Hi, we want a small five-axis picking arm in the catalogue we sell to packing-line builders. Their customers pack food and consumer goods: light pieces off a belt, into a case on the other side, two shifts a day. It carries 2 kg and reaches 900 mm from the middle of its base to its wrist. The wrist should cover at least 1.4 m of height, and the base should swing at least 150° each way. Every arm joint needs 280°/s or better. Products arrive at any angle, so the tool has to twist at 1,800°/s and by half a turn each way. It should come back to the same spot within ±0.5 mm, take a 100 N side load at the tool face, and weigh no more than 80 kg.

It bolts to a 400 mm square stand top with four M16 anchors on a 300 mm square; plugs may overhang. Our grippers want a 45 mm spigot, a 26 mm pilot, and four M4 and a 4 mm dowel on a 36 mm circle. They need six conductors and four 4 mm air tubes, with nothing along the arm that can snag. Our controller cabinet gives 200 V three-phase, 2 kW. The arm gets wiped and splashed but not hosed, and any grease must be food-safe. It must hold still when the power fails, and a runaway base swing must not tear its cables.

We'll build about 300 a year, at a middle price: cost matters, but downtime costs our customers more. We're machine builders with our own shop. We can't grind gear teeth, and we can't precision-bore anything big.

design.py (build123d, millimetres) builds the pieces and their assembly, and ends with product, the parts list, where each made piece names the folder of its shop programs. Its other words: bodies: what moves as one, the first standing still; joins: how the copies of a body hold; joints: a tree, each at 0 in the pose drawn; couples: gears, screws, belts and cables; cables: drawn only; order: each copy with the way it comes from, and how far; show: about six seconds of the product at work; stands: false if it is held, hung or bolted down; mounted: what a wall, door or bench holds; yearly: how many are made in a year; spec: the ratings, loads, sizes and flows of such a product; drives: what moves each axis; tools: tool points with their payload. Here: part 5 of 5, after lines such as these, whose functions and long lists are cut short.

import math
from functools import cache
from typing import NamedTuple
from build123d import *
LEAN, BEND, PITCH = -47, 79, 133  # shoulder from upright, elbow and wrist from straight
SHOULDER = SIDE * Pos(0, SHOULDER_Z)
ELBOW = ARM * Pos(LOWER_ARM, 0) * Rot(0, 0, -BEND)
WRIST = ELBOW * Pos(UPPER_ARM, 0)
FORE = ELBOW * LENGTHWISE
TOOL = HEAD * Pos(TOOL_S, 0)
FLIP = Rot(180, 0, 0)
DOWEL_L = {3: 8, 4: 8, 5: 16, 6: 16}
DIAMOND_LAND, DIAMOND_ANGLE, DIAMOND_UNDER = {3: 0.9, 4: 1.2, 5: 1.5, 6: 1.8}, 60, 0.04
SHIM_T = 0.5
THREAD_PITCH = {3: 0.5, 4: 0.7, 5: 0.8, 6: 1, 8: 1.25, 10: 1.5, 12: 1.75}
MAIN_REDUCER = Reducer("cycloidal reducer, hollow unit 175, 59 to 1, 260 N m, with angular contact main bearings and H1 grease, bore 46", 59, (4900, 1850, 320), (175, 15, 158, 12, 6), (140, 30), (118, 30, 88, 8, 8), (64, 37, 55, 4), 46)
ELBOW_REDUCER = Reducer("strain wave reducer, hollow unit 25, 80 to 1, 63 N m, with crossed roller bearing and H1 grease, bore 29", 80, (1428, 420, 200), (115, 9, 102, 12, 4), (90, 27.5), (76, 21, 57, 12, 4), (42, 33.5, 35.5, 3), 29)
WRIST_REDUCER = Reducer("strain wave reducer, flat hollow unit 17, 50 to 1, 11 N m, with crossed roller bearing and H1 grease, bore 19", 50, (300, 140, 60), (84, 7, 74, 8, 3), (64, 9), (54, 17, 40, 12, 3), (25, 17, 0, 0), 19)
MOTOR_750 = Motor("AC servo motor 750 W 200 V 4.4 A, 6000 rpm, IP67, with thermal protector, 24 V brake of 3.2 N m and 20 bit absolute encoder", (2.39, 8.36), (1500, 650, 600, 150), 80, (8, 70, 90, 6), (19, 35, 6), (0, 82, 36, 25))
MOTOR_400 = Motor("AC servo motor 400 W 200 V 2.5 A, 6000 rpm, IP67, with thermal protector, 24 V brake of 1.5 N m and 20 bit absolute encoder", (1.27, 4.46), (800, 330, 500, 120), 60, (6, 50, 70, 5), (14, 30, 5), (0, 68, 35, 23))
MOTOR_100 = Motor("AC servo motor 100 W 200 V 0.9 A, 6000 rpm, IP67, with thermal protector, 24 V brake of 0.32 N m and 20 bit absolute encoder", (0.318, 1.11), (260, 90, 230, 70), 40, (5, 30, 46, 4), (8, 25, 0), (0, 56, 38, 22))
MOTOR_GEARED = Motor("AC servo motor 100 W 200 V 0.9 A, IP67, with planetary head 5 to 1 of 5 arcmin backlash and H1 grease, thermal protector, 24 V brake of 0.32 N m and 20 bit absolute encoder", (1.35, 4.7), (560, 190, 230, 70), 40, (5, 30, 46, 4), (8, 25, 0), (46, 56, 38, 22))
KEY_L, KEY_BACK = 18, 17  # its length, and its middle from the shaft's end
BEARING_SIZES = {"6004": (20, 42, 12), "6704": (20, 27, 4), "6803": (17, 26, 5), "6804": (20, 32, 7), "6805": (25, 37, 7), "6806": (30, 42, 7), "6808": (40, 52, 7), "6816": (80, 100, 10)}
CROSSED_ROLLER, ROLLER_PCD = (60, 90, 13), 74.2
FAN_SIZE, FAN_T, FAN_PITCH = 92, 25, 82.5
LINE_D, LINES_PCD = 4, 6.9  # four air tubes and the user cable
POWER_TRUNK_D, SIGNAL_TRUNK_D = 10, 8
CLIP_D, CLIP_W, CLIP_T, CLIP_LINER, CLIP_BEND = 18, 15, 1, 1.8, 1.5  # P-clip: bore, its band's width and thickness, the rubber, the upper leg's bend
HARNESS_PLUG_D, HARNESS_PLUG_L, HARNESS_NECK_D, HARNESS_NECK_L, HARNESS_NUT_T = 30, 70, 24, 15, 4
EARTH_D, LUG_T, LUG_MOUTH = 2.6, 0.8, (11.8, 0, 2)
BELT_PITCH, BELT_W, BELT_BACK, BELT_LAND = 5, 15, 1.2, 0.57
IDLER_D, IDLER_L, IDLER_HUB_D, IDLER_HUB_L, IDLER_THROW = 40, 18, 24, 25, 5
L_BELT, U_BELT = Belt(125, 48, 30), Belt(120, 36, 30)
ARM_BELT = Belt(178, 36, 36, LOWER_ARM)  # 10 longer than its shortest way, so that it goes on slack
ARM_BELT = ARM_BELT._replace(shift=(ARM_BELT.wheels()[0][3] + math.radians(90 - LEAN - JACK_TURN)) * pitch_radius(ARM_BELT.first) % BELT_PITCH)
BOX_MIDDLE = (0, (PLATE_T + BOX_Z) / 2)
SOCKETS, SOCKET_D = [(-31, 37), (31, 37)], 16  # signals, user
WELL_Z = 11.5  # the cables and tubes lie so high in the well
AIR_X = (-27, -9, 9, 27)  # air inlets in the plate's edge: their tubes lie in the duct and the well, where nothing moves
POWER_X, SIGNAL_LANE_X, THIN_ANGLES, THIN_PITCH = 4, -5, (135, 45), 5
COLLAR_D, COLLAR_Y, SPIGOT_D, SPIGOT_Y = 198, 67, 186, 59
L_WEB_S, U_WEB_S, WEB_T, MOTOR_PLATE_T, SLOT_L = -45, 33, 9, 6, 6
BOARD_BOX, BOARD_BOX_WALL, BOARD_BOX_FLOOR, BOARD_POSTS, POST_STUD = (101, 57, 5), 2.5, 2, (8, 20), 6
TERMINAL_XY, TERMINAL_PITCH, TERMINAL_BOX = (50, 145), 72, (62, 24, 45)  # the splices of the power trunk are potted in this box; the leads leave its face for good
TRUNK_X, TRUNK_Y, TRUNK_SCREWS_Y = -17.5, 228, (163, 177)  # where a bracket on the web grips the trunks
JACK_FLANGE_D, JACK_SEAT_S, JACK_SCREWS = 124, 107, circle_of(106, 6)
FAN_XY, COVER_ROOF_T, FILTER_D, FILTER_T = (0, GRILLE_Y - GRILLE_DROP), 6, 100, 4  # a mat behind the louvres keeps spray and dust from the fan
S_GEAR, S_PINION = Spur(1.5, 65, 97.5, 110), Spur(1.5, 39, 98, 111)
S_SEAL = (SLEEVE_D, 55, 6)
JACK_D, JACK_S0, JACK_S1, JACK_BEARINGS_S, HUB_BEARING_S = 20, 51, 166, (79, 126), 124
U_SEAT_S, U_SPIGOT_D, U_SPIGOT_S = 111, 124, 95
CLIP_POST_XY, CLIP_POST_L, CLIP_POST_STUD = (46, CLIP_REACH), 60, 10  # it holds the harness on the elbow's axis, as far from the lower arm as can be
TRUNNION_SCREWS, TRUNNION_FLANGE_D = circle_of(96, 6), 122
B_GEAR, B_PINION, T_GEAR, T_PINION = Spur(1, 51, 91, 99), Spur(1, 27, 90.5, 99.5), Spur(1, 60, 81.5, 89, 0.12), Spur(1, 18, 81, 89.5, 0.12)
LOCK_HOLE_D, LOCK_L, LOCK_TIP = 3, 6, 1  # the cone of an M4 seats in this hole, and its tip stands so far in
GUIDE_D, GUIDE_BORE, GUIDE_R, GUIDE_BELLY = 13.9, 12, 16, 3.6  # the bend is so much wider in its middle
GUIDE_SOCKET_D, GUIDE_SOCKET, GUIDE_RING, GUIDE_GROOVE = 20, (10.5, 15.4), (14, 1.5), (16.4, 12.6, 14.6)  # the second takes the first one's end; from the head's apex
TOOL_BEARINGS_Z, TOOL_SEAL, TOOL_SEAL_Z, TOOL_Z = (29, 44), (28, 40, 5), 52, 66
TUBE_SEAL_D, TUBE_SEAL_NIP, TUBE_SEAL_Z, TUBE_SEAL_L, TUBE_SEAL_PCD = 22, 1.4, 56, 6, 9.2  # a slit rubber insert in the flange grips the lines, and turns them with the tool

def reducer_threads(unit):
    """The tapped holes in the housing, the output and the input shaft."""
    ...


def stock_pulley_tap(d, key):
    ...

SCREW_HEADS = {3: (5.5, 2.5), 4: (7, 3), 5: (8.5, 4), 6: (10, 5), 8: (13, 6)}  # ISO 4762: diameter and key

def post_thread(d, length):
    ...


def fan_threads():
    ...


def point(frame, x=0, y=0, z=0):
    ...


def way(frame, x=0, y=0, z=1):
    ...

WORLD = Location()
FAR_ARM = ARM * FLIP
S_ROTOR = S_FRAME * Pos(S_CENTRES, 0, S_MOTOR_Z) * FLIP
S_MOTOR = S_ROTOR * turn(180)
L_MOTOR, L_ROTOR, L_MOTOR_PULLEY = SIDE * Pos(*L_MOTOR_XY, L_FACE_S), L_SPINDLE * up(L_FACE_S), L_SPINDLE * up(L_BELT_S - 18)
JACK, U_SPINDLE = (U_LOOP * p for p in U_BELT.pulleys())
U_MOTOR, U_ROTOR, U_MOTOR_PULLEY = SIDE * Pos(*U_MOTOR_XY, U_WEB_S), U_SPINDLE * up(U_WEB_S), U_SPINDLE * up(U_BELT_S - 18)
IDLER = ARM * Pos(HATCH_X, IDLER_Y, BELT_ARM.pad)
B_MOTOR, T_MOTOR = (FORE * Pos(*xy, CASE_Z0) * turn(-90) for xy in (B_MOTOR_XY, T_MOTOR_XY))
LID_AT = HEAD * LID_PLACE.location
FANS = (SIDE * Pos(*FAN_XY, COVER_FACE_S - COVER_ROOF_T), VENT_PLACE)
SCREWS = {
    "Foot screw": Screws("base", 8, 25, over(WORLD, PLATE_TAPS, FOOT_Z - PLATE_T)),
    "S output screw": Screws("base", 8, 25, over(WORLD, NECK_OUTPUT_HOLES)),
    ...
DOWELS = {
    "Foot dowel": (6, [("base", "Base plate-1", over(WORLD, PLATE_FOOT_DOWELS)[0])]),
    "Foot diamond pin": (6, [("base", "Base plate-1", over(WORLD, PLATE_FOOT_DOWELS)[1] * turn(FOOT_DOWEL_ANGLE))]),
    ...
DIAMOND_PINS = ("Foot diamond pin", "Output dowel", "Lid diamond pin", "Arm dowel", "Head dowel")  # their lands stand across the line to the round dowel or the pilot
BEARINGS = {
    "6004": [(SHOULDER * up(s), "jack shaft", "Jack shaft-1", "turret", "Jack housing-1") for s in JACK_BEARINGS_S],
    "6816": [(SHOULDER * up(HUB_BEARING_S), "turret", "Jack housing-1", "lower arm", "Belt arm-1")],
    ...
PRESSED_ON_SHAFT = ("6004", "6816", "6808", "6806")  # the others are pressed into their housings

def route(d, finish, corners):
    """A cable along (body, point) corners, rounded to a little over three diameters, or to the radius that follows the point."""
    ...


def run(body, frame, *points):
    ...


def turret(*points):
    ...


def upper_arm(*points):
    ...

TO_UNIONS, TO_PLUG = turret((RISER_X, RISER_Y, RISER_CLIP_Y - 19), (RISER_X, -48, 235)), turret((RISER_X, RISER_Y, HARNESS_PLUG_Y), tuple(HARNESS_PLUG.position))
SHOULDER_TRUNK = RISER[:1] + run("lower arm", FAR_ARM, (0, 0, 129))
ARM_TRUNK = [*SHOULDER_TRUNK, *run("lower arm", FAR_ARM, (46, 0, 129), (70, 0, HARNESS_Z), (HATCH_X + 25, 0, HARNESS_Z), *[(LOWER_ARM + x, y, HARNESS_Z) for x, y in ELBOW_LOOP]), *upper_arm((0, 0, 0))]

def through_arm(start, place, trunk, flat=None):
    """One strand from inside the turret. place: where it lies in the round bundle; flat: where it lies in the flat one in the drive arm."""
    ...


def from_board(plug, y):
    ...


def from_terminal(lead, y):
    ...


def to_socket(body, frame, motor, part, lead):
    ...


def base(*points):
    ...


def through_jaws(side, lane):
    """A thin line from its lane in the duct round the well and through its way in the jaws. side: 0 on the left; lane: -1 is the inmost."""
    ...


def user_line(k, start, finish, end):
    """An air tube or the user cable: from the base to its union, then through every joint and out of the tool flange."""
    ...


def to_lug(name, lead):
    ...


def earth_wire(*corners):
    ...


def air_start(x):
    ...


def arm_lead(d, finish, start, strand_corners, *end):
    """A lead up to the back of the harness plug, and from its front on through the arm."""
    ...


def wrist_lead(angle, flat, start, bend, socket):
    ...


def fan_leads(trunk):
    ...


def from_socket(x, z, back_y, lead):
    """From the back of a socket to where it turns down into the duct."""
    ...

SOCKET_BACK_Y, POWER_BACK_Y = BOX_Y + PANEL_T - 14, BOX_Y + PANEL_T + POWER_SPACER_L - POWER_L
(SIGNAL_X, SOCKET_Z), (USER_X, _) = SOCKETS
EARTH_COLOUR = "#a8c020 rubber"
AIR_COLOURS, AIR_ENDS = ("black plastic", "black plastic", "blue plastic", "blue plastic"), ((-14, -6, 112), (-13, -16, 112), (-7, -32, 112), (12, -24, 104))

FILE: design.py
# Supplies, all from the controller's cabinet, where the fuses and the stop circuit are; the stop circuit cuts motors and brakes, and the brakes close:
#   200 V three-phase from five amplifiers (4.4 A for S and L, 2.5 A for U, 0.9 A for B and T, 3.5 times that at peak): power socket, power trunk, motor terminals, one lead to each motor.
#     The socket's 23 contacts bear 13 A each: every phase of S and L has two (7.7 A at peak), those of U, B and T one (8.8 A at most), and earth two.
#   24 V, 1.4 A for the five brakes: signal socket, brake lead, motor terminals, two cores of each motor's lead.
#   24 V, 0.7 A and five encoder data pairs: signal socket, signal trunk, encoder board. The board feeds both fans at 24 V, and each encoder at 5 V and from its back-up cell.
#     Each motor's thermal protector is wired to its own encoder, which reports it in its data; the controller then stops.
#   Earth: from the power socket to a screw in the base, and through the trunk to the terminals; from there to each motor, and to a screw in the turret, in the motor housing and in each arm, on bare metal.
#   Six user conductors and four air lines of 2.5 bore run from the base to the tool.
# The trunks are loose cores in braid, laid slack between the jaws in the base and the trunk bracket, 240 apart. At S's limit the skin of a core of 1.7 is
# sheared by 1.1 %, less than the 1.4 % of the arm's leads at 360 degrees a metre. They are drawn as round cables
CABLES = [
    route(POWER_TRUNK_D, "black rubber", from_socket(*BOX_MIDDLE, POWER_BACK_Y, 13) + base((POWER_X, 112, WELL_Z), (POWER_X, -2, WELL_Z), (POWER_X, -2, 90))
          + turret((POWER_X, -2, 135), (TRUNK_X + 6, -8, TRUNK_Y), (TRUNK_X + 6, 130, TRUNK_Y)) + from_terminal("trunk", 130)[::-1]),
    route(SIGNAL_TRUNK_D, "grey rubber", from_socket(SIGNAL_X + 2, SOCKET_Z - 1, SOCKET_BACK_Y, 11) + base((SIGNAL_LANE_X, 106, WELL_Z), (SIGNAL_LANE_X, -2, WELL_Z), (SIGNAL_LANE_X, -2, 90))
          + turret((SIGNAL_LANE_X, -2, 135), (TRUNK_X - 7, -8, TRUNK_Y), (TRUNK_X - 7, 115, TRUNK_Y)) + from_board("trunk", 115)[::-1]),
    route(4, "grey rubber", from_socket(SIGNAL_X - 4.5, SOCKET_Z, SOCKET_BACK_Y, 10) + through_jaws(0, 1) + base((-12, 5, WELL_Z), (-12, 5, 90))
          + turret((-12, 5, 135), (TRUNK_X - 1.5, 6, TRUNK_Y - 3.5), (TRUNK_X - 1.5, 104, TRUNK_Y - 3.5), (-4, 104, 138)) + from_terminal("brakes", 104)[::-1]),
    earth_wire(from_socket(9, SOCKET_Z, POWER_BACK_Y, 18), base((14, 108, 16.5), (16, 90, 16.5), (66, 48, 16.5)), to_lug("Base", 12)),
    earth_wire(from_terminal("turret earth", 99), turret((3, 99, 138)), to_lug("Turret", 22)),
    earth_wire(from_terminal("housing earth", 202), turret((0, 202, 180)), to_lug("Housing", 10)),
    *arm_lead(EARTH_D, EARTH_COLOUR, from_terminal("lower earth", 142) + turret((-8, 142, 120)), through_arm(TO_PLUG, (0, 6.9), SHOULDER_TRUNK[:1] + run("lower arm", FAR_ARM, (0, 0, 132))), run("lower arm", FAR_ARM, (0, -63, 132)), to_lug("Lower arm", 9.2)),
    *arm_lead(EARTH_D, EARTH_COLOUR, from_terminal("upper earth", 137) + turret((-18, 137, 115)), through_arm(TO_PLUG, (0, -5.4), ARM_TRUNK + upper_arm((64, 0, 0))), upper_arm((64, -16, 30), (26, -12, 45)), to_lug("Upper arm", 12)),
    route(6, "orange rubber", from_terminal("S", 112) + turret((8, 112, 178), (8, 112, 272), (8, 72, 272), (-6, 56, 279), (-6, 8, 279), (87, -23, 300)) + to_socket("turret", S_MOTOR, MOTOR_750, 1, 30)[1:]),
    route(6, "orange rubber", from_terminal("L", 150) + turret((2, 175, 165), (2, 175, 267)) + to_socket("turret", L_MOTOR, MOTOR_750, 1, 44)),
    route(6, "orange rubber", from_terminal("U", 165) + turret((-30, 165, 135), (-55, 135, 258)) + to_socket("turret", U_MOTOR, MOTOR_400, 1, 70)),
    route(5, "black rubber", from_board("S", 100) + turret((-42, 100, 200), (-36, 100, 276), (-30, 22, 276), (-15, 8, 308)) + to_socket("turret", S_MOTOR, MOTOR_750, 3, 40)),
    route(5, "black rubber", from_board("L", 150) + turret((-30, 210.5, 200)) + to_socket("turret", L_MOTOR, MOTOR_750, 3, 16.5)),
    route(5, "black rubber", from_board("U", 135) + to_socket("turret", U_MOTOR, MOTOR_400, 3, 42)),
    *fan_leads(from_board("cover fan", 88) + turret((-45, 88, 197), (-45, 60, 197), (-4, 50, 197), (-4, 20, 197), (5, -5, 197), (5, -85, 197), (-38, -125, 229)) + run("turret", FANS[0], (-38, 38, -FAN_T))),
    *fan_leads(from_board("housing fan", 92) + turret((-95, 105, 125), (70, 105, 115)) + run("turret", FANS[1], (-38, -38, -FAN_T - 8), (-38, -38, -FAN_T))),
    *wrist_lead(54, (2.4, 7.9), from_terminal("B", 182) + turret((-10, 186, 152)), (62, -39, -8), to_socket("upper arm", B_MOTOR, MOTOR_100, 1, 26)),
    *wrist_lead(342, (2.4, -7.9), from_terminal("T", 194) + turret((-18, 194, 145)), (58, 39, -48), to_socket("upper arm", T_MOTOR, MOTOR_GEARED, 1, 20)),
    *wrist_lead(126, (-2.4, 7.9), from_board("B", 172), (52, -36, -66), to_socket("upper arm", B_MOTOR, MOTOR_100, 3, 22)),
    *wrist_lead(198, (-2.4, -7.9), from_board("T", 156), (46, 30, -112), to_socket("upper arm", T_MOTOR, MOTOR_GEARED, 3, 22)),
    *user_line(0, from_socket(USER_X, SOCKET_Z, SOCKET_BACK_Y, 10) + through_jaws(1, 1), "grey rubber", []),
    *[tube for k, (x, finish, end) in enumerate(zip(AIR_X, AIR_COLOURS, AIR_ENDS)) for tube in user_line(k + 1, air_start(x), finish, [end])],
]


# ================================================================ product
def every(name, count=None):
    return [f"{name}-{k + 1}" for k in range(count or len(SCREWS[name].places))]


def ones(*names):
    return [name if name[-1].isdigit() and "-" in name or name[0] == "@" else f"{name}-1" for name in names]


def made(material, finish, *names):
    return {name: {"folder": name.lower().replace(" ", "_"), "material": material, "finish": finish} for name in names}


def bought(name, material, finish, grams, holes=None, **more):
    threads = [{"male": False, "d": holes.d, "pitch": THREAD_PITCH[holes.d], "from": tuple(p.origin), "to": tuple(p.origin - p.z_dir * holes.depth)} for p in holes.places] if holes else []
    return {"bought": name, "material": material, "finish": finish, "grams": grams, **({"threads": threads} if threads else {}), **more}


def reducer_pieces(name, unit):
    looks = (("housing", "alloy steel", "grey steel"), ("output", "bearing steel", "bright steel"), ("input shaft", "alloy steel", "bright steel"))
    return {f"{name} {part}": bought(unit.name, material, finish, grams, holes) for (part, material, finish), grams, holes in zip(looks, unit.grams, reducer_threads(unit))}


def motor_pieces(name, motor):
    looks = (("stator", "aluminium", "black paint"), ("rotor", "steel", "bright steel"), ("brake", "steel", "dark grey paint"), ("encoder", "PBT-GF30", "#a02020 plastic"))
    return {f"{name} {part}": bought("{}; {} N m rated, {} at peak".format(motor.name, *motor.torque), material, finish, grams) for (part, material, finish), grams in zip(looks, motor.grams)}


def bearing_piece(size):
    """All are ordered with H1 grease."""
    name = f"BEARING {size}" if size in ("6004", "6803", "6804", "6805") else "deep groove ball bearing {}-2RS C3, {} x {} x {}".format(size, *BEARING_SIZES[size])
    return {"bought": name, "material": "bearing steel", "finish": "bright steel"}


def screw_piece(name):
    s, wet = SCREWS[name], name.startswith(WET_SCREWS)
    if s.standard == "ISO4027":
        return bought(f"set screw with cone point ISO 4027 M{s.d} x {s.length}, 45H", "alloy steel", "blackened steel", 0.4, threads=male_thread(s.d, 0, s.d / 2 - LOCK_HOLE_D / 2 + LOCK_TIP - s.length))
    return {"bought": f"{s.standard} M{s.d}x{s.length}", "material": "stainless steel" if wet else "alloy steel", "finish": "stainless steel" if name in BRIGHT_SCREWS else "#55565a steel" if wet else "blackened steel"}


def dowel_piece(name):
    d = DOWELS[name][0]
    if name in DIAMOND_PINS:
        return bought(f"diamond locating pin {d} x {DOWEL_L[d]}, straight, hardened and ground, press-in shank {d} m6, head {d - DIAMOND_UNDER:g} with lands of {DIAMOND_LAND[d]}", "stainless steel 420", "bright steel", {3: 0.4, 4: 0.7, 5: 2, 6: 3}[d])
    return {"bought": f"ISO2338 {d}x{DOWEL_L[d]}"}


def post_piece(d, length, stud, grams):
    piece = bought(f"male-female hexagon standoff M{d} x {length} + {stud}, {SCREW_HEADS[d][0]:g} across flats, brass", "brass", "nickel", grams, post_thread(d, length))
    return {**piece, "threads": piece["threads"] + male_thread(d, -1.5 * THREAD_PITCH[d], -stud)}


def socket_piece(poles):
    return bought(f"keyed push-pull panel socket M16 x 1, IP68, with cable collet, {poles}", "brass", "nickel", 25, threads=male_thread(SOCKET_D, 0, -8, 1))


def nut_piece(d, pitch, thickness, grams):
    return bought(f"connector's lock nut M{d} x {pitch}, {thickness} thick", "brass", "nickel", grams, threads=[{**male_thread(d, 0, thickness, pitch)[0], "male": False}])


def pulley_piece(teeth, d, key, grams):
    return bought(f"timing pulley HTD 5M, {teeth} teeth, 15 mm belt, bore {d}, keyway", "aluminium", "aluminium", grams, stock_pulley_tap(d, key))


def belt_piece(belt):
    return bought(f"timing belt round-tooth 5 mm, 15 wide, endless, {belt.teeth * BELT_PITCH} long, {belt.teeth} teeth", "rubber", "black rubber", round(belt.teeth / 4), flexible=True)


def male_thread(d, z0, z1, pitch=None):
    return [{"male": True, "d": d, "pitch": pitch or THREAD_PITCH[d], "from": [0, 0, z0], "to": [0, 0, z1]}]


WHITE = "#e9e9e6 paint"
IDLER_NAME = f"eccentric belt tensioner, smooth roller {IDLER_D} x {IDLER_L} on two sealed ball bearings with H1 grease, throw {IDLER_THROW}, for an M6 screw"
CLIP_NAME = f"P-clip {CLIP_D} mm, band {CLIP_W} wide, rubber-lined steel, M6"
ROLLER_NAME = "crossed roller bearing {} x {} x {}, split outer ring, sealed, preloaded, with H1 grease, 24.3 kN".format(*CROSSED_ROLLER)
# Screws in the wash are stainless, the others of class 12.9. All go in with thread locker, which also seals them; it is not drawn
WET_SCREWS = ("Foot", "Connector plate", "Power socket", "Stop", "Neck", "Cable jaw", "Base earth", "Cover", "Housing", "End cover", "Large louvre", "Small louvre", "Turret plug", "Cap", "Root", "Tail", "Long tail", "Elbow plug",
              "Tip", "Wrist grease", "Head grease", "Nose", "Lid")
BRIGHT_SCREWS = ("Cover screw", "Large louvre screw", "Small louvre screw", "Housing fan screw", "Lid screw")
GAP_SEALS = (("S", SPIGOT_D, 36), ("Shoulder", JACK_FLANGE_D, 42), ("Drive", MAIN_REDUCER.flange[0], 32), ("Elbow", U_SPIGOT_D, 28), ("Trunnion", TRUNNION_FLANGE_D, 20), ("Wrist", WRIST_REDUCER.flange[0], 10), ("Guide", GUIDE_D, 1))
PIECES = {
    **made("aluminium A356", WHITE, "Base neck", "Turret", "Motor cover", "Motor housing", "Drive arm", "Belt arm", "Elbow housing", "Tail cover", "Forearm", "Wrist body", "Wrist head"),
    **made("aluminium 6061-T6", WHITE, "Base plate", "End cover"),
    **made("aluminium 5052-H32", WHITE, "Shoulder cap", "Drive cap", "Elbow cap", "Hatch"),
    **made("aluminium 6061-T6", "aluminium", "S gear case", "S gear lid", "Wrist gear case", "Jack housing", "Trunnion", "Pinion cartridge", "Cross bearing carrier", "L reducer pulley", "U reducer pulley", "Socket spacer"),
    **made("case-hardening steel 16MnCr5", "grey steel", "S gear", "S pinion", "B gear", "B pinion", "T gear", "T pinion", "B bevel pinion", "B bevel wheel", "T bevel pinion", "Cross shaft", "Head bevel gear"),
    **made("steel C45", "bright steel", "Jack shaft"),
    **made("stainless steel 304", "stainless steel", "B tube", "T tube", "Hose liner", "Connector plate"),
    **made("stainless steel 304", "blackened steel", "Large louvre plate", "Small louvre plate", "Head lid", "Nose plate", "Tool flange"),
    **made("mild steel S235", "zinc steel", "L motor plate", "U motor plate", "Trunk bracket", "Outer bearing clamp", "Inner bearing clamp"),
    **made("mild steel S235", WHITE, "Stop blade"),
    **made("aluminium 5052-H32", "aluminium", "Board lid"),
    **made("PA12", "black plastic", "Board box", "Wrist hose guide", "Head hose guide", "Liner cap", "Upper cable jaw", "Lower cable jaw"),
    **made("acetal (POM)", "white plastic", "Cable sleeve"),
    **made("rubber NBR", "black rubber", "Cover gasket", "Housing gasket", "Tail gasket", "Head lid gasket", "Clamp liner"),
    **made("silicone", "clear", "Board gasket"),
    **made("rubber NBR", "white rubber", "Shoulder cap gasket", "Drive cap gasket", "Elbow cap gasket", "Hatch gasket"),
    "Housing foot gasket": {"folder": "housing_gasket", "material": "rubber NBR", "finish": "white rubber"},
    **made("FR4", "green", "Encoder board"),
    **reducer_pieces("Main reducer", MAIN_REDUCER), **reducer_pieces("U reducer", ELBOW_REDUCER), **reducer_pieces("B reducer", WRIST_REDUCER),
    **motor_pieces("Motor 750 W", MOTOR_750), **motor_pieces("Motor 400 W", MOTOR_400), **motor_pieces("B motor", MOTOR_100), **motor_pieces("T motor", MOTOR_GEARED),
    **{f"Bearing {size} {ring}": bearing_piece(size) for size in BEARINGS for ring in ("inner", "outer")},
    **{name: screw_piece(name) for name in SCREWS},
    "L motor pulley": pulley_piece(L_BELT.second, *MOTOR_750.shaft[::2], 105), "U motor pulley": pulley_piece(U_BELT.second, *MOTOR_400.shaft[::2], 105), "Jack pulley": pulley_piece(U_BELT.first, JACK_D, 6, 145),
    "L belt": belt_piece(L_BELT), "U belt": belt_piece(U_BELT), "Arm belt": belt_piece(ARM_BELT),
    "Key": bought(f"parallel key DIN 6885 A 6 x 6 x {KEY_L}", "steel C45", "bright steel", 5), "Small key": bought(f"parallel key DIN 6885 A 5 x 5 x {KEY_L}", "steel C45", "bright steel", 3),
    **{name: dowel_piece(name) for name in DOWELS},
    "Elbow bearing inner": bought(ROLLER_NAME, "bearing steel", "bright steel", 127), "Elbow bearing outer": bought(ROLLER_NAME, "bearing steel", "bright steel", 173),
    **{f"{name} gap seal": bought(f"V-ring seal NBR, turned to size by the seal maker, for a shaft of {d}", "rubber NBR", "black rubber", grams) for name, d, grams in GAP_SEALS},
    "Tube seal": bought(f"multiple sealing insert of a cable gland, slit, 5 holes of {LINE_D}, for a bore of {TUBE_SEAL_D}", "rubber NBR", "black rubber", 2),
    "Guide O-ring": {"bought": "ORING {}x{}".format(*GUIDE_RING)},
    "Tool circlip": bought("shaft circlip DIN 471 25 x 1.2, groove 23.9 x 1.3", "spring steel", "blackened steel", 1.8, flexible=True),
    "Grease pipe": bought("grease pipe PA 4 x 2.5, cut to length", "PA6", "white plastic", 0.6),
    "Filter mat": bought(f"filter mat of open-pore PU foam, washable, {FILTER_D} across, {FILTER_T} thick", "foam", "black plastic", 1),
    "Harness clip": bought(CLIP_NAME, "zinc steel", "zinc steel", 12.4), "Harness clip liner": bought(CLIP_NAME, "rubber", "black rubber", 2.5, flexible=True),
    "Harness plug": bought("circular plug and socket with a threaded neck M24 x 1.5, IP67, 26 poles with leading earth, 250 V 7.5 A", "PA6", "black plastic", 55, threads=male_thread(HARNESS_NECK_D, 0, HARNESS_NECK_L - 2, 1.5)),
    "Harness plug nut": nut_piece(HARNESS_NECK_D, 1.5, HARNESS_NUT_T, 11),
    "Tube union": bought("push-in straight union, 4 mm tube, 10 bar", "PBT-GF30", "white plastic", 3), "User line plug": bought("in-line plug and socket M8, IP67, 8 poles, 30 V", "PA6", "black plastic", 10),
    "Earth lug": bought("crimp ring terminal M4, bare, 1.5-2.5 mm2", "copper, tinned", "tin", 0.7),
    **{name: bought("radial shaft seal NBR {} x {} x {}".format(*sizes), "rubber NBR", "black rubber", 6) for name, sizes in (("Sleeve seal", S_SEAL), ("Tool seal", TOOL_SEAL))},
    "Board post": post_piece(3, BOARD_POSTS[0], POST_STUD, 1.8), "Lid post": post_piece(3, BOARD_POSTS[1], POST_STUD, 4.5), "Clip post": post_piece(6, CLIP_POST_L, CLIP_POST_STUD, 44),
    **{name: bought(f"shim ring {bore_d} x {d} x {SHIM_T}, picked in steps of 0.02 to set the mesh", "steel", "bright steel", grams)
       for name, bore_d, d, grams in (("Pinion shim", 20, 23, 0.4), ("Mitre shim", 17, 20, 0.3), ("Tool shim", 17, 24, 0.9))},
    "Idler hub": bought(IDLER_NAME, "bearing steel", "bright steel", 70), "Idler roller": bought(IDLER_NAME, "aluminium", "aluminium", 45),
    "Cable saddle": bought("saddle clamp 26 x 18, two holes", "stainless steel", "stainless steel", 12),
    # The cover's fan draws air in, and the housing's blows it out: the motor room is vented and drained, and all that is live in it is sealed.
    "Fan": bought("axial fan 92 x 92 x 25, 24 V 3 W, 87 m3/h, IP68, with M4 inserts", "PBT-GF30", "black plastic", 130, fan_threads()),
    "Power socket": bought("bayonet panel socket, shell 18, square flange, IP67, sealed back, 23 contacts of 13 A, 300 V", "aluminium", "nickel", 45),
    "Signal socket": socket_piece("19 poles, 60 V 5 A"), "User socket": socket_piece("10 poles, 60 V 5 A"),
    "Socket nut": nut_piece(SOCKET_D, 1, 3, 3),
    "Air inlet": bought("bulkhead fitting Rc 1/8 to 4 mm push-in, M12, hexagon socket 5", "brass", "nickel", 18, threads=male_thread(12, 0, -10)),
    # The trunk's cores are crimped to the motor leads and the earth wires, and potted; each lead has its plug at the motor or at the harness plug.
    "Motor terminals": bought("potting box {} x {} x {} with two lugs, filled with polyurethane resin over the harness's crimped splices".format(*TERMINAL_BOX), "ABS", "grey plastic", 95),
}


def motor_case(name, k=1):
    return [f"{name} {part}-{k}" for part in ("stator", "brake", "encoder")]


def whole_motor(name, k=1):
    return [*motor_case(name, k), f"{name} rotor-{k}"]


def whole_reducer(name, k=1):
    return [f"{name} {part}-{k}" for part in ("housing", "output", "input shaft")]


def bearing(size, k=1):
    return [f"Bearing {size} {ring}-{k}" for ring in ("inner", "outer")]


CAPS = ones("Shoulder cap", "Elbow cap", "Hatch"), ones("Drive cap", "Elbow cap-2", "Hatch-2")
CAP_GASKETS = ones("Shoulder cap gasket", "Elbow cap gasket", "Hatch gasket"), ones("Drive cap gasket", "Elbow cap gasket-2", "Hatch gasket-2")
PANEL_SOCKETS = ones("Power socket", "Signal socket", "User socket")
BODIES = {
    "base": ones("Base plate", "Base neck", "Stop blade", "Connector plate", "Socket spacer", "Cable sleeve", "Upper cable jaw", "Lower cable jaw", "Main reducer output", "Earth lug") + PANEL_SOCKETS + every("Socket nut", 2) + every("Air inlet", 4),
    "turret": ones("Turret", "S gap seal", "S gear case", "S gear lid", "Grease pipe", "Sleeve seal", "L motor plate", "L belt", "Drive gap seal", "U motor plate", "U belt", "Jack housing", "Shoulder gap seal",
                   "Board box", "Encoder board", "Board gasket", "Board lid", "Motor terminals", "Cover gasket", "Motor cover", "Filter mat", "Large louvre plate", "Housing foot gasket", "Motor housing", "Housing gasket", "End cover",
                   "Small louvre plate", "Trunk bracket", "Clamp liner", "Harness clip", "Harness clip liner", "Harness plug", "Harness plug nut", "User line plug", "Earth lug-2", "Earth lug-5")
    + [c for name, count in (("Main reducer housing", 2), ("Board post", 4), ("Lid post", 4), ("Tube union", 4), ("Fan", 2)) for c in every(name, count)]
    + motor_case("Motor 750 W") + motor_case("Motor 750 W", 2) + motor_case("Motor 400 W"),
    "lower arm": ones("Drive arm", "Belt arm", "Main reducer output-2", "Cable sleeve-2", "Arm belt", "Idler hub", "Cable saddle", "Clamp liner-2", "Earth lug-3", "U reducer housing", "Elbow gap seal", "Elbow bearing outer", "Outer bearing clamp")
    + [c for side in CAPS + CAP_GASKETS for c in side],
    "upper arm": ones("Elbow housing", "U reducer output", "Trunnion", "Trunnion gap seal", "Tail gasket", "Tail cover", "Forearm", "Wrist gear case", "Pinion cartridge", "Wrist body", "B reducer housing", "Wrist gap seal",
                      "Elbow bearing inner", "Inner bearing clamp", "Clip post", "Harness clip-2", "Harness clip liner-2", "Earth lug-4", "Cross bearing carrier", "Wrist hose guide", "Hose liner", "Liner cap")
    + motor_case("B motor") + motor_case("T motor"),
    "head": ones("Wrist head", "B reducer output", "Nose plate", "Tool seal", "Head lid gasket", "Head lid", "Head hose guide", "Guide O-ring", "Guide gap seal"),
    "tool": ones("Tool flange", "Head bevel gear-2", "Tool shim", "Tool circlip", "Tube seal"),
    "S input": ones("Main reducer input shaft", "S gear"), "S rotor": ones("Motor 750 W rotor", "Key", "S pinion"),
    "L input": ones("Main reducer input shaft-2", "L reducer pulley"), "L rotor": ones("Motor 750 W rotor-2", "Key-2", "L motor pulley"),
    "U input": ones("U reducer input shaft", "U reducer pulley"), "jack shaft": ones("Jack shaft", "Key-3", "Key-4", "Jack pulley", "Jack pulley-2"), "U rotor": ones("Motor 400 W rotor", "Small key", "U motor pulley"), "idler": ones("Idler roller"),
    "B input": ones("B reducer input shaft", "B bevel wheel"), "B tube": ones("B tube", "B gear", "B bevel pinion"), "B rotor": ones("B motor rotor", "B pinion"),
    "cross shaft": ones("Cross shaft", "Mitre shim", "Mitre shim-2", "Head bevel gear"), "T tube": ones("T tube", "T gear", "T bevel pinion", "Pinion shim"), "T rotor": ones("T motor rotor", "T pinion"),
}
# "glue" is retaining compound. On the tubes' fronts, the liner and the T pinion, which are never parted, it is of high strength; on the bearings' sliding rings,
# the B wheel, the head's gears and the T tube's tangs it is of medium strength, and gives way to a puller, cold.
# The bare flanges of the neck, connector plate, socket spacer, gear cases, S gear, liner cap, forearm and nose plate are bedded in liquid gasket, which is not drawn
JOINS = [[*ones(a, b), how] for a, b, how in (
    ("S gap seal", "Turret", "press"), ("Shoulder gap seal", "Jack housing", "press"), ("Drive gap seal", "Main reducer housing-2", "press"), ("Elbow gap seal", "Belt arm", "press"), ("Trunnion gap seal", "Trunnion", "press"),
    ("Wrist gap seal", "B reducer housing", "press"), ("Guide gap seal", "Head hose guide", "press"), ("Sleeve seal", "S gear lid", "press"), ("Tool seal", "Nose plate", "press"),
    ("Grease pipe", "Turret", "press"), ("Grease pipe", "S gear case", "press"), ("Clamp liner", "Trunk bracket", "press"), ("Clamp liner-2", "Cable saddle", "press"), ("Tube seal", "Tool flange", "press"),
    ("Elbow bearing outer", "Drive arm", "glue"), ("Elbow bearing inner", "Trunnion", "glue"), ("B tube", "B bevel pinion", "glue"), ("T tube", "T bevel pinion", "glue"), ("T pinion", "T motor rotor", "glue"),
    ("T tube", "T gear", "glue"), ("B bevel wheel", "B reducer input shaft", "glue"), ("Head bevel gear", "Cross shaft", "glue"), ("Head bevel gear-2", "Tool flange", "glue"), ("Hose liner", "Wrist hose guide", "glue"))]
for name, (_, fitted) in DOWELS.items():
    for dowel, (body, holder, _) in zip(every(name, len(fitted)), fitted):
        BODIES[body].append(dowel)
        JOINS.append([dowel, holder, "press"])
for name, group in SCREWS.items():
    BODIES[group.body] += every(name)
for size, fitted in BEARINGS.items():
    for k, (_, inner_body, shaft, outer_body, housing) in enumerate(fitted):
        inner, outer = bearing(size, k + 1)
        BODIES[inner_body].append(inner)
        BODIES[outer_body].append(outer)
        on_shaft, in_housing = ("press", "glue") if size in PRESSED_ON_SHAFT else ("glue", "press")
        JOINS += [[inner, shaft, on_shaft], [outer, housing, in_housing]]


def hinge(name, on_body, moves, frame, span=None):
    return {"name": name, "type": "hinge", "on": on_body, "moves": moves, "at": tuple(frame.position), "axis": way(frame), **({"range": span} if span else {})}


def couple(follows, drive, ratio, a, b, **more):
    return {"follows": follows, "drive": drive, **({"ratio": ratio} if ratio else {}), "between": ones(a, b), **more}


def drive(joint, motor, k, rated, peak, speed, **more):
    return {"joint": joint, "by": [f"{motor} stator-{k}", f"{motor} rotor-{k}"], "rated": rated, "peak": peak, "speed": speed, "brake": True, **more}


def put(names, toward=None, travel=30, **more):
    return {"put": ones(*([names] if isinstance(names, str) else names)), **({"from": toward, "travel": travel} if toward else {}), **more}


def screw_in(*names):
    """One step for each direction in which the screws of these joints go in."""
    steps = []
    for name in names:
        for heading in dict.fromkeys(way(p) for p in SCREWS[name].places):
            steps.append(put([c for c, p in zip(every(name), SCREWS[name].places) if way(p) == heading], heading, SCREWS[name].length + 1))
    return steps


def screw_in_by(name, leave):
    """Screws that are brought to their holes from the side; leave gives the further moves from a screw's place."""
    s = SCREWS[name]
    return [put(c, path=moves((way(p), s.length + 1), *leave(p.position))) for c, p in zip(every(name), s.places)]

def out_of_turret(at):
    return [(FAR, 60)] if at.Y > -L_WEB_S else [(FRONT, -8 - at.X), (NEAR, 200)]


def off_forearm(at):
    aside = at - FORE.position
    return [(tuple((aside - Vector(OUT) * aside.dot(Vector(OUT))).normalized()), 60)]


def group(name, *steps):
    return {"group": name, "steps": list(steps)}


def moves(*vectors):
    return [[v * length for v in heading] for heading, length in vectors]


ABOVE, BELOW, NEAR, FAR, FRONT = (0, 0, 1), (0, 0, -1), (0, -1, 0), (0, 1, 0), (1, 0, 0)
OUT, BACK, NOSEWARD, TOPWARD = way(FORE), way(FORE, z=-1), way(TOOL), way(TOOL, z=-1)
# The harness is drawn in and the gears are greased before the caps and covers close. The idler and the motor plates are tightened once their belts are tensioned.
ORDER = [
    group("S drive", put(whole_motor("Motor 750 W")), put("Key", way(S_ROTOR, 1, 0, 0), 8), put("S pinion", BELOW), *screw_in("S pinion set screw"), put("S gear lid", BELOW, 40), *screw_in("S motor screw"),
          put("Sleeve seal", ABOVE, 8), put(["Lid dowel", "Lid diamond pin"], BELOW, 12)),
    group("S reducer", put(whole_reducer("Main reducer")), put("S gear", ABOVE, 5), *screw_in("S gear screw")),
    group("neck", put("Base neck"), put("Output dowel", ABOVE, 10)),
    group("connectors", put("Connector plate"), put("Socket spacer", FAR, 5), put(PANEL_SOCKETS, FAR, 18), put(every("Socket nut", 2), NEAR, 14), *screw_in("Power socket screw")),
    group("S case", put("S gear case"), *screw_in("S grease plug")),
    group("trunk clamp", put("Trunk bracket"), put("Clamp liner", NEAR, 8)),
    group("turret", put("Turret"), put(["Harness clip", "Harness clip liner"], path=moves((FAR, 20), (BELOW, 15), (FAR, 100))), *screw_in("Riser clip screw"),
          put("@trunk clamp", path=moves((NEAR, 10), (FRONT, 20), (NEAR, 200))), *screw_in("Trunk bracket screw"),
          put("@S reducer", BELOW, 70), *screw_in("S reducer screw"), put("S gap seal", BELOW, 45),
          put("@S case", path=moves((ABOVE, 24), (NEAR, 200))), put("Grease pipe", FRONT, 85),
          put("@S drive", path=moves((ABOVE, 14.5), (FRONT, -8), (NEAR, 200))), *screw_in_by("S gear case screw", out_of_turret),
          put("@neck", BELOW, 45), *screw_in("S output screw"), put("Cable sleeve", BELOW, 110), put("Earth lug", BELOW, 5), *screw_in("S sleeve screw", "Base earth screw", "Neck plug"),
          put("@connectors", FAR, 18), *screw_in("Connector plate screw"), put("Upper cable jaw", BELOW, 12), put("Lower cable jaw", BELOW, 5), *screw_in("Cable jaw screw")),
    put("Base plate"), put(["Foot dowel", "Foot diamond pin"], ABOVE, 10), put("Stop blade", ABOVE, 18), *screw_in("Stop set screw"),
    put("@turret", ABOVE, 60), *screw_in_by("Foot screw", lambda at: [(tuple(Vector(at.X, at.Y).normalized()), 60)]), put(every("Air inlet", 4), FAR, 16), *screw_in("Turret plug"),
    group("L reducer", put(whole_reducer("Main reducer", 2)), put("L reducer pulley", NEAR, 5), *screw_in("L pulley screw")),
    put("@L reducer", FAR, 85), *screw_in("L reducer screw"), put("Drive gap seal", FAR, 45),
    group("L drive", put(whole_motor("Motor 750 W", 2)), put("L motor plate", NEAR, 40), *screw_in("L motor screw"), put("Key-2", way(L_ROTOR, 1, 0, 0), 8), put("L motor pulley", NEAR), *screw_in("L pulley set screw")),
    put("@L drive", FAR, 70), put("L belt", in_place="threaded"), *screw_in("L plate screw"),
    group("jack shaft", put("Jack shaft"), put(bearing("6004"), FAR, 42)),
    group("jack", put("Jack housing"), put("@jack shaft", FAR, 90), put(bearing("6004", 2), NEAR, 42), put(["Key-3", "Key-4"], way(JACK, 1, 0, 0), 8),
          put("Jack pulley", FAR), put("Jack pulley-2", NEAR), *screw_in("Jack pulley set screw")),
    put("@jack", NEAR, 65), *screw_in("Jack housing screw"), put(bearing("6816"), NEAR, 45), put("Shoulder gap seal", NEAR, 60),
    group("U drive", put(whole_motor("Motor 400 W")), put("U motor plate", NEAR, 35), *screw_in("U motor screw"), put("Small key", way(U_ROTOR, 1, 0, 0), 8), put("U motor pulley", NEAR), *screw_in("U pulley set screw")),
    put("@U drive", NEAR, 200), put("U belt", in_place="threaded"), *screw_in("U plate screw"),
    put("Board box", FAR, 35), put(every("Board post", 4), FAR, 40), put("Encoder board", FAR), put(every("Lid post", 4), FAR), put("Board gasket", FAR, 5), put("Board lid", FAR, 5), *screw_in("Board screw"),
    put("Motor terminals", FAR, 35), *screw_in("Terminal screw"), put("Earth lug-2", FAR, 40), *screw_in("Turret earth screw"),
    group("harness plug", put("Harness plug"), put("Harness plug nut", NEAR, 12)), put("@harness plug", path=moves((ABOVE, 21), (FAR, 70))), put(["User line plug", *every("Tube union", 4)], NEAR, 120),
    group("drive arm", put("Drive arm"), put("Output dowel-2", NEAR, 10), put(["Elbow bearing inner", "Elbow bearing outer"], NEAR, 20), put("Outer bearing clamp", NEAR, 6), *screw_in("Outer clamp screw")),
    put("@drive arm", FAR, 40), put("Earth lug-3", FAR, 35), put("Cable sleeve-2", FAR, 135), *screw_in("L output screw", "L sleeve screw", "Lower arm earth screw"),
    group("elbow housing", put("Elbow housing"), put("Arm dowel", NEAR, 6), put("Arm dowel-2", OUT, 6)),
    group("elbow", put("Belt arm"), put(whole_reducer("U reducer"), FAR, 55), *screw_in("U reducer screw"), put("Elbow gap seal", FAR, 16), put("@elbow housing", FAR, 10),
          *screw_in("U output screw", "Elbow plug"), put("Trunnion", FAR, 8), *screw_in("Trunnion screw"), put("Trunnion gap seal", FAR), put("U reducer pulley", NEAR, 40), *screw_in("U pulley screw")),
    put("@elbow", NEAR, 50), put("Inner bearing clamp", FAR, 40), *screw_in("Inner clamp screw"),
    put("Arm belt", in_place="threaded"), put(["Idler hub", "Idler roller"], NEAR, 40), *screw_in("Idler screw"),
    group("T pinion", put("T bevel pinion"), put("Pinion shim", BACK, 118)),
    group("pinions", put("B bevel pinion"), put(bearing("6804"), OUT, 12), put(bearing("6704"), BACK, 7), put(bearing("6806"), BACK, 80), put("Pinion cartridge", BACK, 80), put(bearing("6806", 2), BACK, 40),
          put("@T pinion", OUT, 120), put("T tube", BACK, 27), *screw_in("T tube set screw"), put("B tube", BACK, 410), *screw_in("B tube set screw")),
    group("cross shaft", put("Cross shaft"), put("Mitre shim", NEAR, 59)),
    group("carrier", put("Cross bearing carrier"), put(bearing("6803"), FAR, 12)),
    group("B reducer", put(whole_reducer("B reducer")), put("B bevel wheel", FAR, 10), *screw_in("B wheel set screw"), put("@carrier", FAR, 20), *screw_in("Carrier screw"),
          put("@cross shaft", FAR, 65), put("Wrist hose guide", FAR, 72), *screw_in("Wrist guide screw")),
    group("head", put("Wrist head"), put("Head dowel", FAR, 6), put(bearing("6803", 2), FAR, 20), *screw_in("Head grease plug")),
    group("nose", put("Nose plate"), put(bearing("6805", 2), NOSEWARD, 20), put("Tool seal", NOSEWARD, 8), put(bearing("6805"), TOPWARD, 9), put("Tool flange", NOSEWARD, 44), put("Tool circlip", TOPWARD, 14),
          put("Tool shim", TOPWARD, 11), put("Head bevel gear-2", TOPWARD, 11)),
    group("head guide", put("Head hose guide"), put("Guide O-ring", FAR, 4)),
    group("wrist", put("Wrist body"), put("Arm dowel-3", BACK, 6), *screw_in("Wrist grease plug"), put("@B reducer", NEAR, 60), *screw_in("B reducer screw"), put("Wrist gap seal", NEAR, 32), put("@pinions", BACK, 80),
          put("Hose liner", BACK, 480), put("@head", NEAR, 35), *screw_in_by("B output screw", lambda at: [(NEAR, 14), (NOSEWARD, 75)]),
          put("Mitre shim-2", path=moves((NEAR, 16), (NOSEWARD, 65))), put("Head bevel gear", path=moves((NEAR, 15), (NOSEWARD, 75))),
          put("@head guide", path=moves((NEAR, 7), (NOSEWARD, 80))), *screw_in("Head guide screw"), put("@nose", NOSEWARD, 50), *screw_in("Nose screw"), put("Guide gap seal", NOSEWARD, 25), put("Tube seal", NOSEWARD, 12),
          put("Head lid gasket", way(LID_AT), 5), put("Head lid", way(LID_AT), 5), *screw_in("Lid screw")),
    group("T drive", put(whole_motor("T motor")), put("T pinion", OUT, 20), *screw_in("T pinion set screw")),
    group("T gear", put("T gear"), put(bearing("6806", 3), BACK, 20)), group("B gear", put("B gear"), put(bearing("6808"), OUT, 10)),
    group("wrist drives", put("Wrist gear case"), put("@T gear", OUT, 55), put("@T drive", BACK), put(whole_motor("B motor"), BACK), *screw_in("Wrist motor screw"), put("B pinion", OUT, 35),
          *screw_in("B pinion set screw", "Wrist case plug", "Case grease plug")),
    group("forearm", put("Forearm"), put("@wrist", OUT, 410), *screw_in_by("Tip screw", off_forearm), put("@B gear", BACK, 62), *screw_in("B gear set screw"), put("@wrist drives", BACK, 60), *screw_in("Wrist case screw"),
          put("Liner cap", BACK, 135), *screw_in("Liner cap screw"), put("Earth lug-4", BACK, 5), *screw_in("Upper arm earth screw"), put("Clip post", BACK, 12), put(["Harness clip-2", "Harness clip liner-2"], BACK, 5), *screw_in("Elbow clip screw")),
    put("@forearm", OUT, 210), *screw_in_by("Root screw", off_forearm),
    put("Clamp liner-2", FAR, 35), put("Cable saddle", FAR, 35), *screw_in("Saddle screw"),
    put("Tail gasket", BACK), put("Tail cover", BACK), *screw_in("Tail screw", "Long tail screw"),
    *[put(pieces[k], heading, 6) for k, heading in enumerate((NEAR, FAR)) for pieces in (CAP_GASKETS, CAPS)], *screw_in("Cap screw"),
    put("Housing foot gasket", FAR, 130), put("Motor housing", FAR, 130), put("Earth lug-5", FAR, 12), *screw_in("Housing screw", "Housing earth screw"), put("Housing gasket", FAR, 5), put("End cover", FAR, 5), *screw_in("End cover screw"),
    group("cover", put("Motor cover"), put("Fan", FAR, 75), *screw_in("Cover fan screw")), put("Cover gasket", NEAR, 10), put("@cover", NEAR, 10), *screw_in("Cover screw"),
    put("Filter mat", NEAR, 6), put("Large louvre plate", NEAR, 6), *screw_in("Large louvre screw", "Large louvre side screw"),
    group("housing fan", put("Small louvre plate"), put("Fan-2", (-1, 0, 0), 5), *screw_in("Housing fan screw")), put("@housing fan", FRONT), *screw_in("Small louvre screw"),
]


def reach_to(swing, lean, bend, twist):
    return {"S": swing, "L": lean - LEAN, "U": bend - BEND, "B": 180 - lean - bend - PITCH, "T": twist}


product = {
    "name": "Five-axis picking robot, 2 kg, 900 mm",
    "yearly": 300,
    "pieces": PIECES,
    "bodies": BODIES,
    "joins": JOINS,
    "joints": [
        hinge("S", "base", "turret", WORLD, [-170, 170]),
        hinge("L", "turret", "lower arm", SHOULDER * FLIP, [-120 - LEAN, 120 - LEAN]),
        hinge("U", "lower arm", "upper arm", ELBOW * FLIP, [-192 - BEND, 192 - BEND]),
        hinge("B", "upper arm", "head", WRIST * FLIP, [-150 - PITCH, 150 - PITCH]),
        hinge("T", "head", "tool", TOOL, [-270, 270]),
        hinge("S input", "turret", "S input", WORLD), hinge("S rotor", "turret", "S rotor", S_ROTOR * FLIP),
        hinge("L input", "turret", "L input", SHOULDER * FLIP), hinge("L rotor", "turret", "L rotor", L_ROTOR * FLIP),
        hinge("U input", "lower arm", "U input", ELBOW * FLIP), hinge("jack shaft", "turret", "jack shaft", SHOULDER * FLIP), hinge("U rotor", "turret", "U rotor", U_ROTOR * FLIP), hinge("idler", "lower arm", "idler", IDLER * FLIP),
        hinge("B input", "upper arm", "B input", WRIST * FLIP), hinge("B tube", "upper arm", "B tube", FORE), hinge("B rotor", "upper arm", "B rotor", B_MOTOR),
        hinge("cross shaft", "head", "cross shaft", WRIST * FLIP), hinge("T tube", "upper arm", "T tube", FORE), hinge("T rotor", "upper arm", "T rotor", T_MOTOR),
    ],
    "couples": [
        couple("S input", "S", MAIN_REDUCER.ratio, "Main reducer input shaft", "Main reducer output", unit=True),
        couple("S rotor", "S input", -S_GEAR.teeth / S_PINION.teeth, "S pinion", "S gear"),
        couple("L input", "L", -MAIN_REDUCER.ratio, "Main reducer input shaft-2", "Main reducer output-2", unit=True),
        couple("L rotor", "L input", None, "L motor pulley", "L reducer pulley", belt="L belt-1"),
        couple("U input", "U", -ELBOW_REDUCER.ratio, "U reducer input shaft", "U reducer output", unit=True),
        couple("idler", "U input", None, "Idler roller", "U reducer pulley", belt="Arm belt-1", crossed=True),
        couple("jack shaft", "U input", None, "Jack pulley-2", "U reducer pulley", belt="Arm belt-1"),
        couple("U rotor", "jack shaft", None, "U motor pulley", "Jack pulley", belt="U belt-1"),
        couple("B input", "B", -WRIST_REDUCER.ratio, "B reducer input shaft", "B reducer output", unit=True),
        couple("B tube", "B input", -1, "B bevel pinion", "B bevel wheel"),
        couple("B rotor", "B tube", -B_GEAR.teeth / B_PINION.teeth, "B pinion", "B gear"),
        couple("cross shaft", "T", -1, "Head bevel gear", "Head bevel gear-2"),
        couple("T tube", "cross shaft", -1, "T bevel pinion", "Cross shaft"),
        couple("T rotor", "T tube", -T_GEAR.teeth / T_PINION.teeth, "T pinion", "T gear"),
    ],
    # Torques are the motor's through its gearing at 65 to 75 % efficiency, or what the reducer bears where that is lower; T's peak is what its mitre teeth bear, and loads the cross shaft's two 6803 with 0.9 of their 1.6 kN.
    "drives": [
        drive("S", "Motor 750 W", 1, 175, 520, 320), drive("L", "Motor 750 W", 2, 165, 520, 330), drive("U", "Motor 400 W", 1, 63, 137, 330, **{"with": "L"}),
        drive("B", "B motor", 1, 11, 23, 380), drive("T", "T motor", 1, 4, 7, 2000, **{"with": "B"}),
    ],
    "tools": [{"on": "Tool flange-1", "at": tuple(point(TOOL, z=TOOL_Z)), "payload_kg": 2}],
    "cables": CABLES,
    "order": ORDER,
    "show": [
        {"move": reach_to(-55, 20, 95, 0), "seconds": 1.2}, {"move": reach_to(-55, 48, 92, 0), "seconds": 0.6}, {"move": reach_to(-55, 20, 95, 0), "seconds": 0.5},
        {"move": reach_to(120, 30, 75, 270), "seconds": 1.4}, {"move": reach_to(120, 66, 64, 270), "seconds": 0.6}, {"move": reach_to(120, 30, 75, 270), "seconds": 0.5},
        {"move": {"S": 0, "L": 0, "U": 0, "B": 0, "T": 0}, "seconds": 1.4},
    ],
    "stands": False,
    "mounted": ["Base plate-1"],
    "spec": {"grams": 72000, "volts": 200, "watts": 2000, "loads": [{"on": "Tool flange-1", "newtons": 100, "way": NEAR}]},  # the payload, swung at 5 g
}
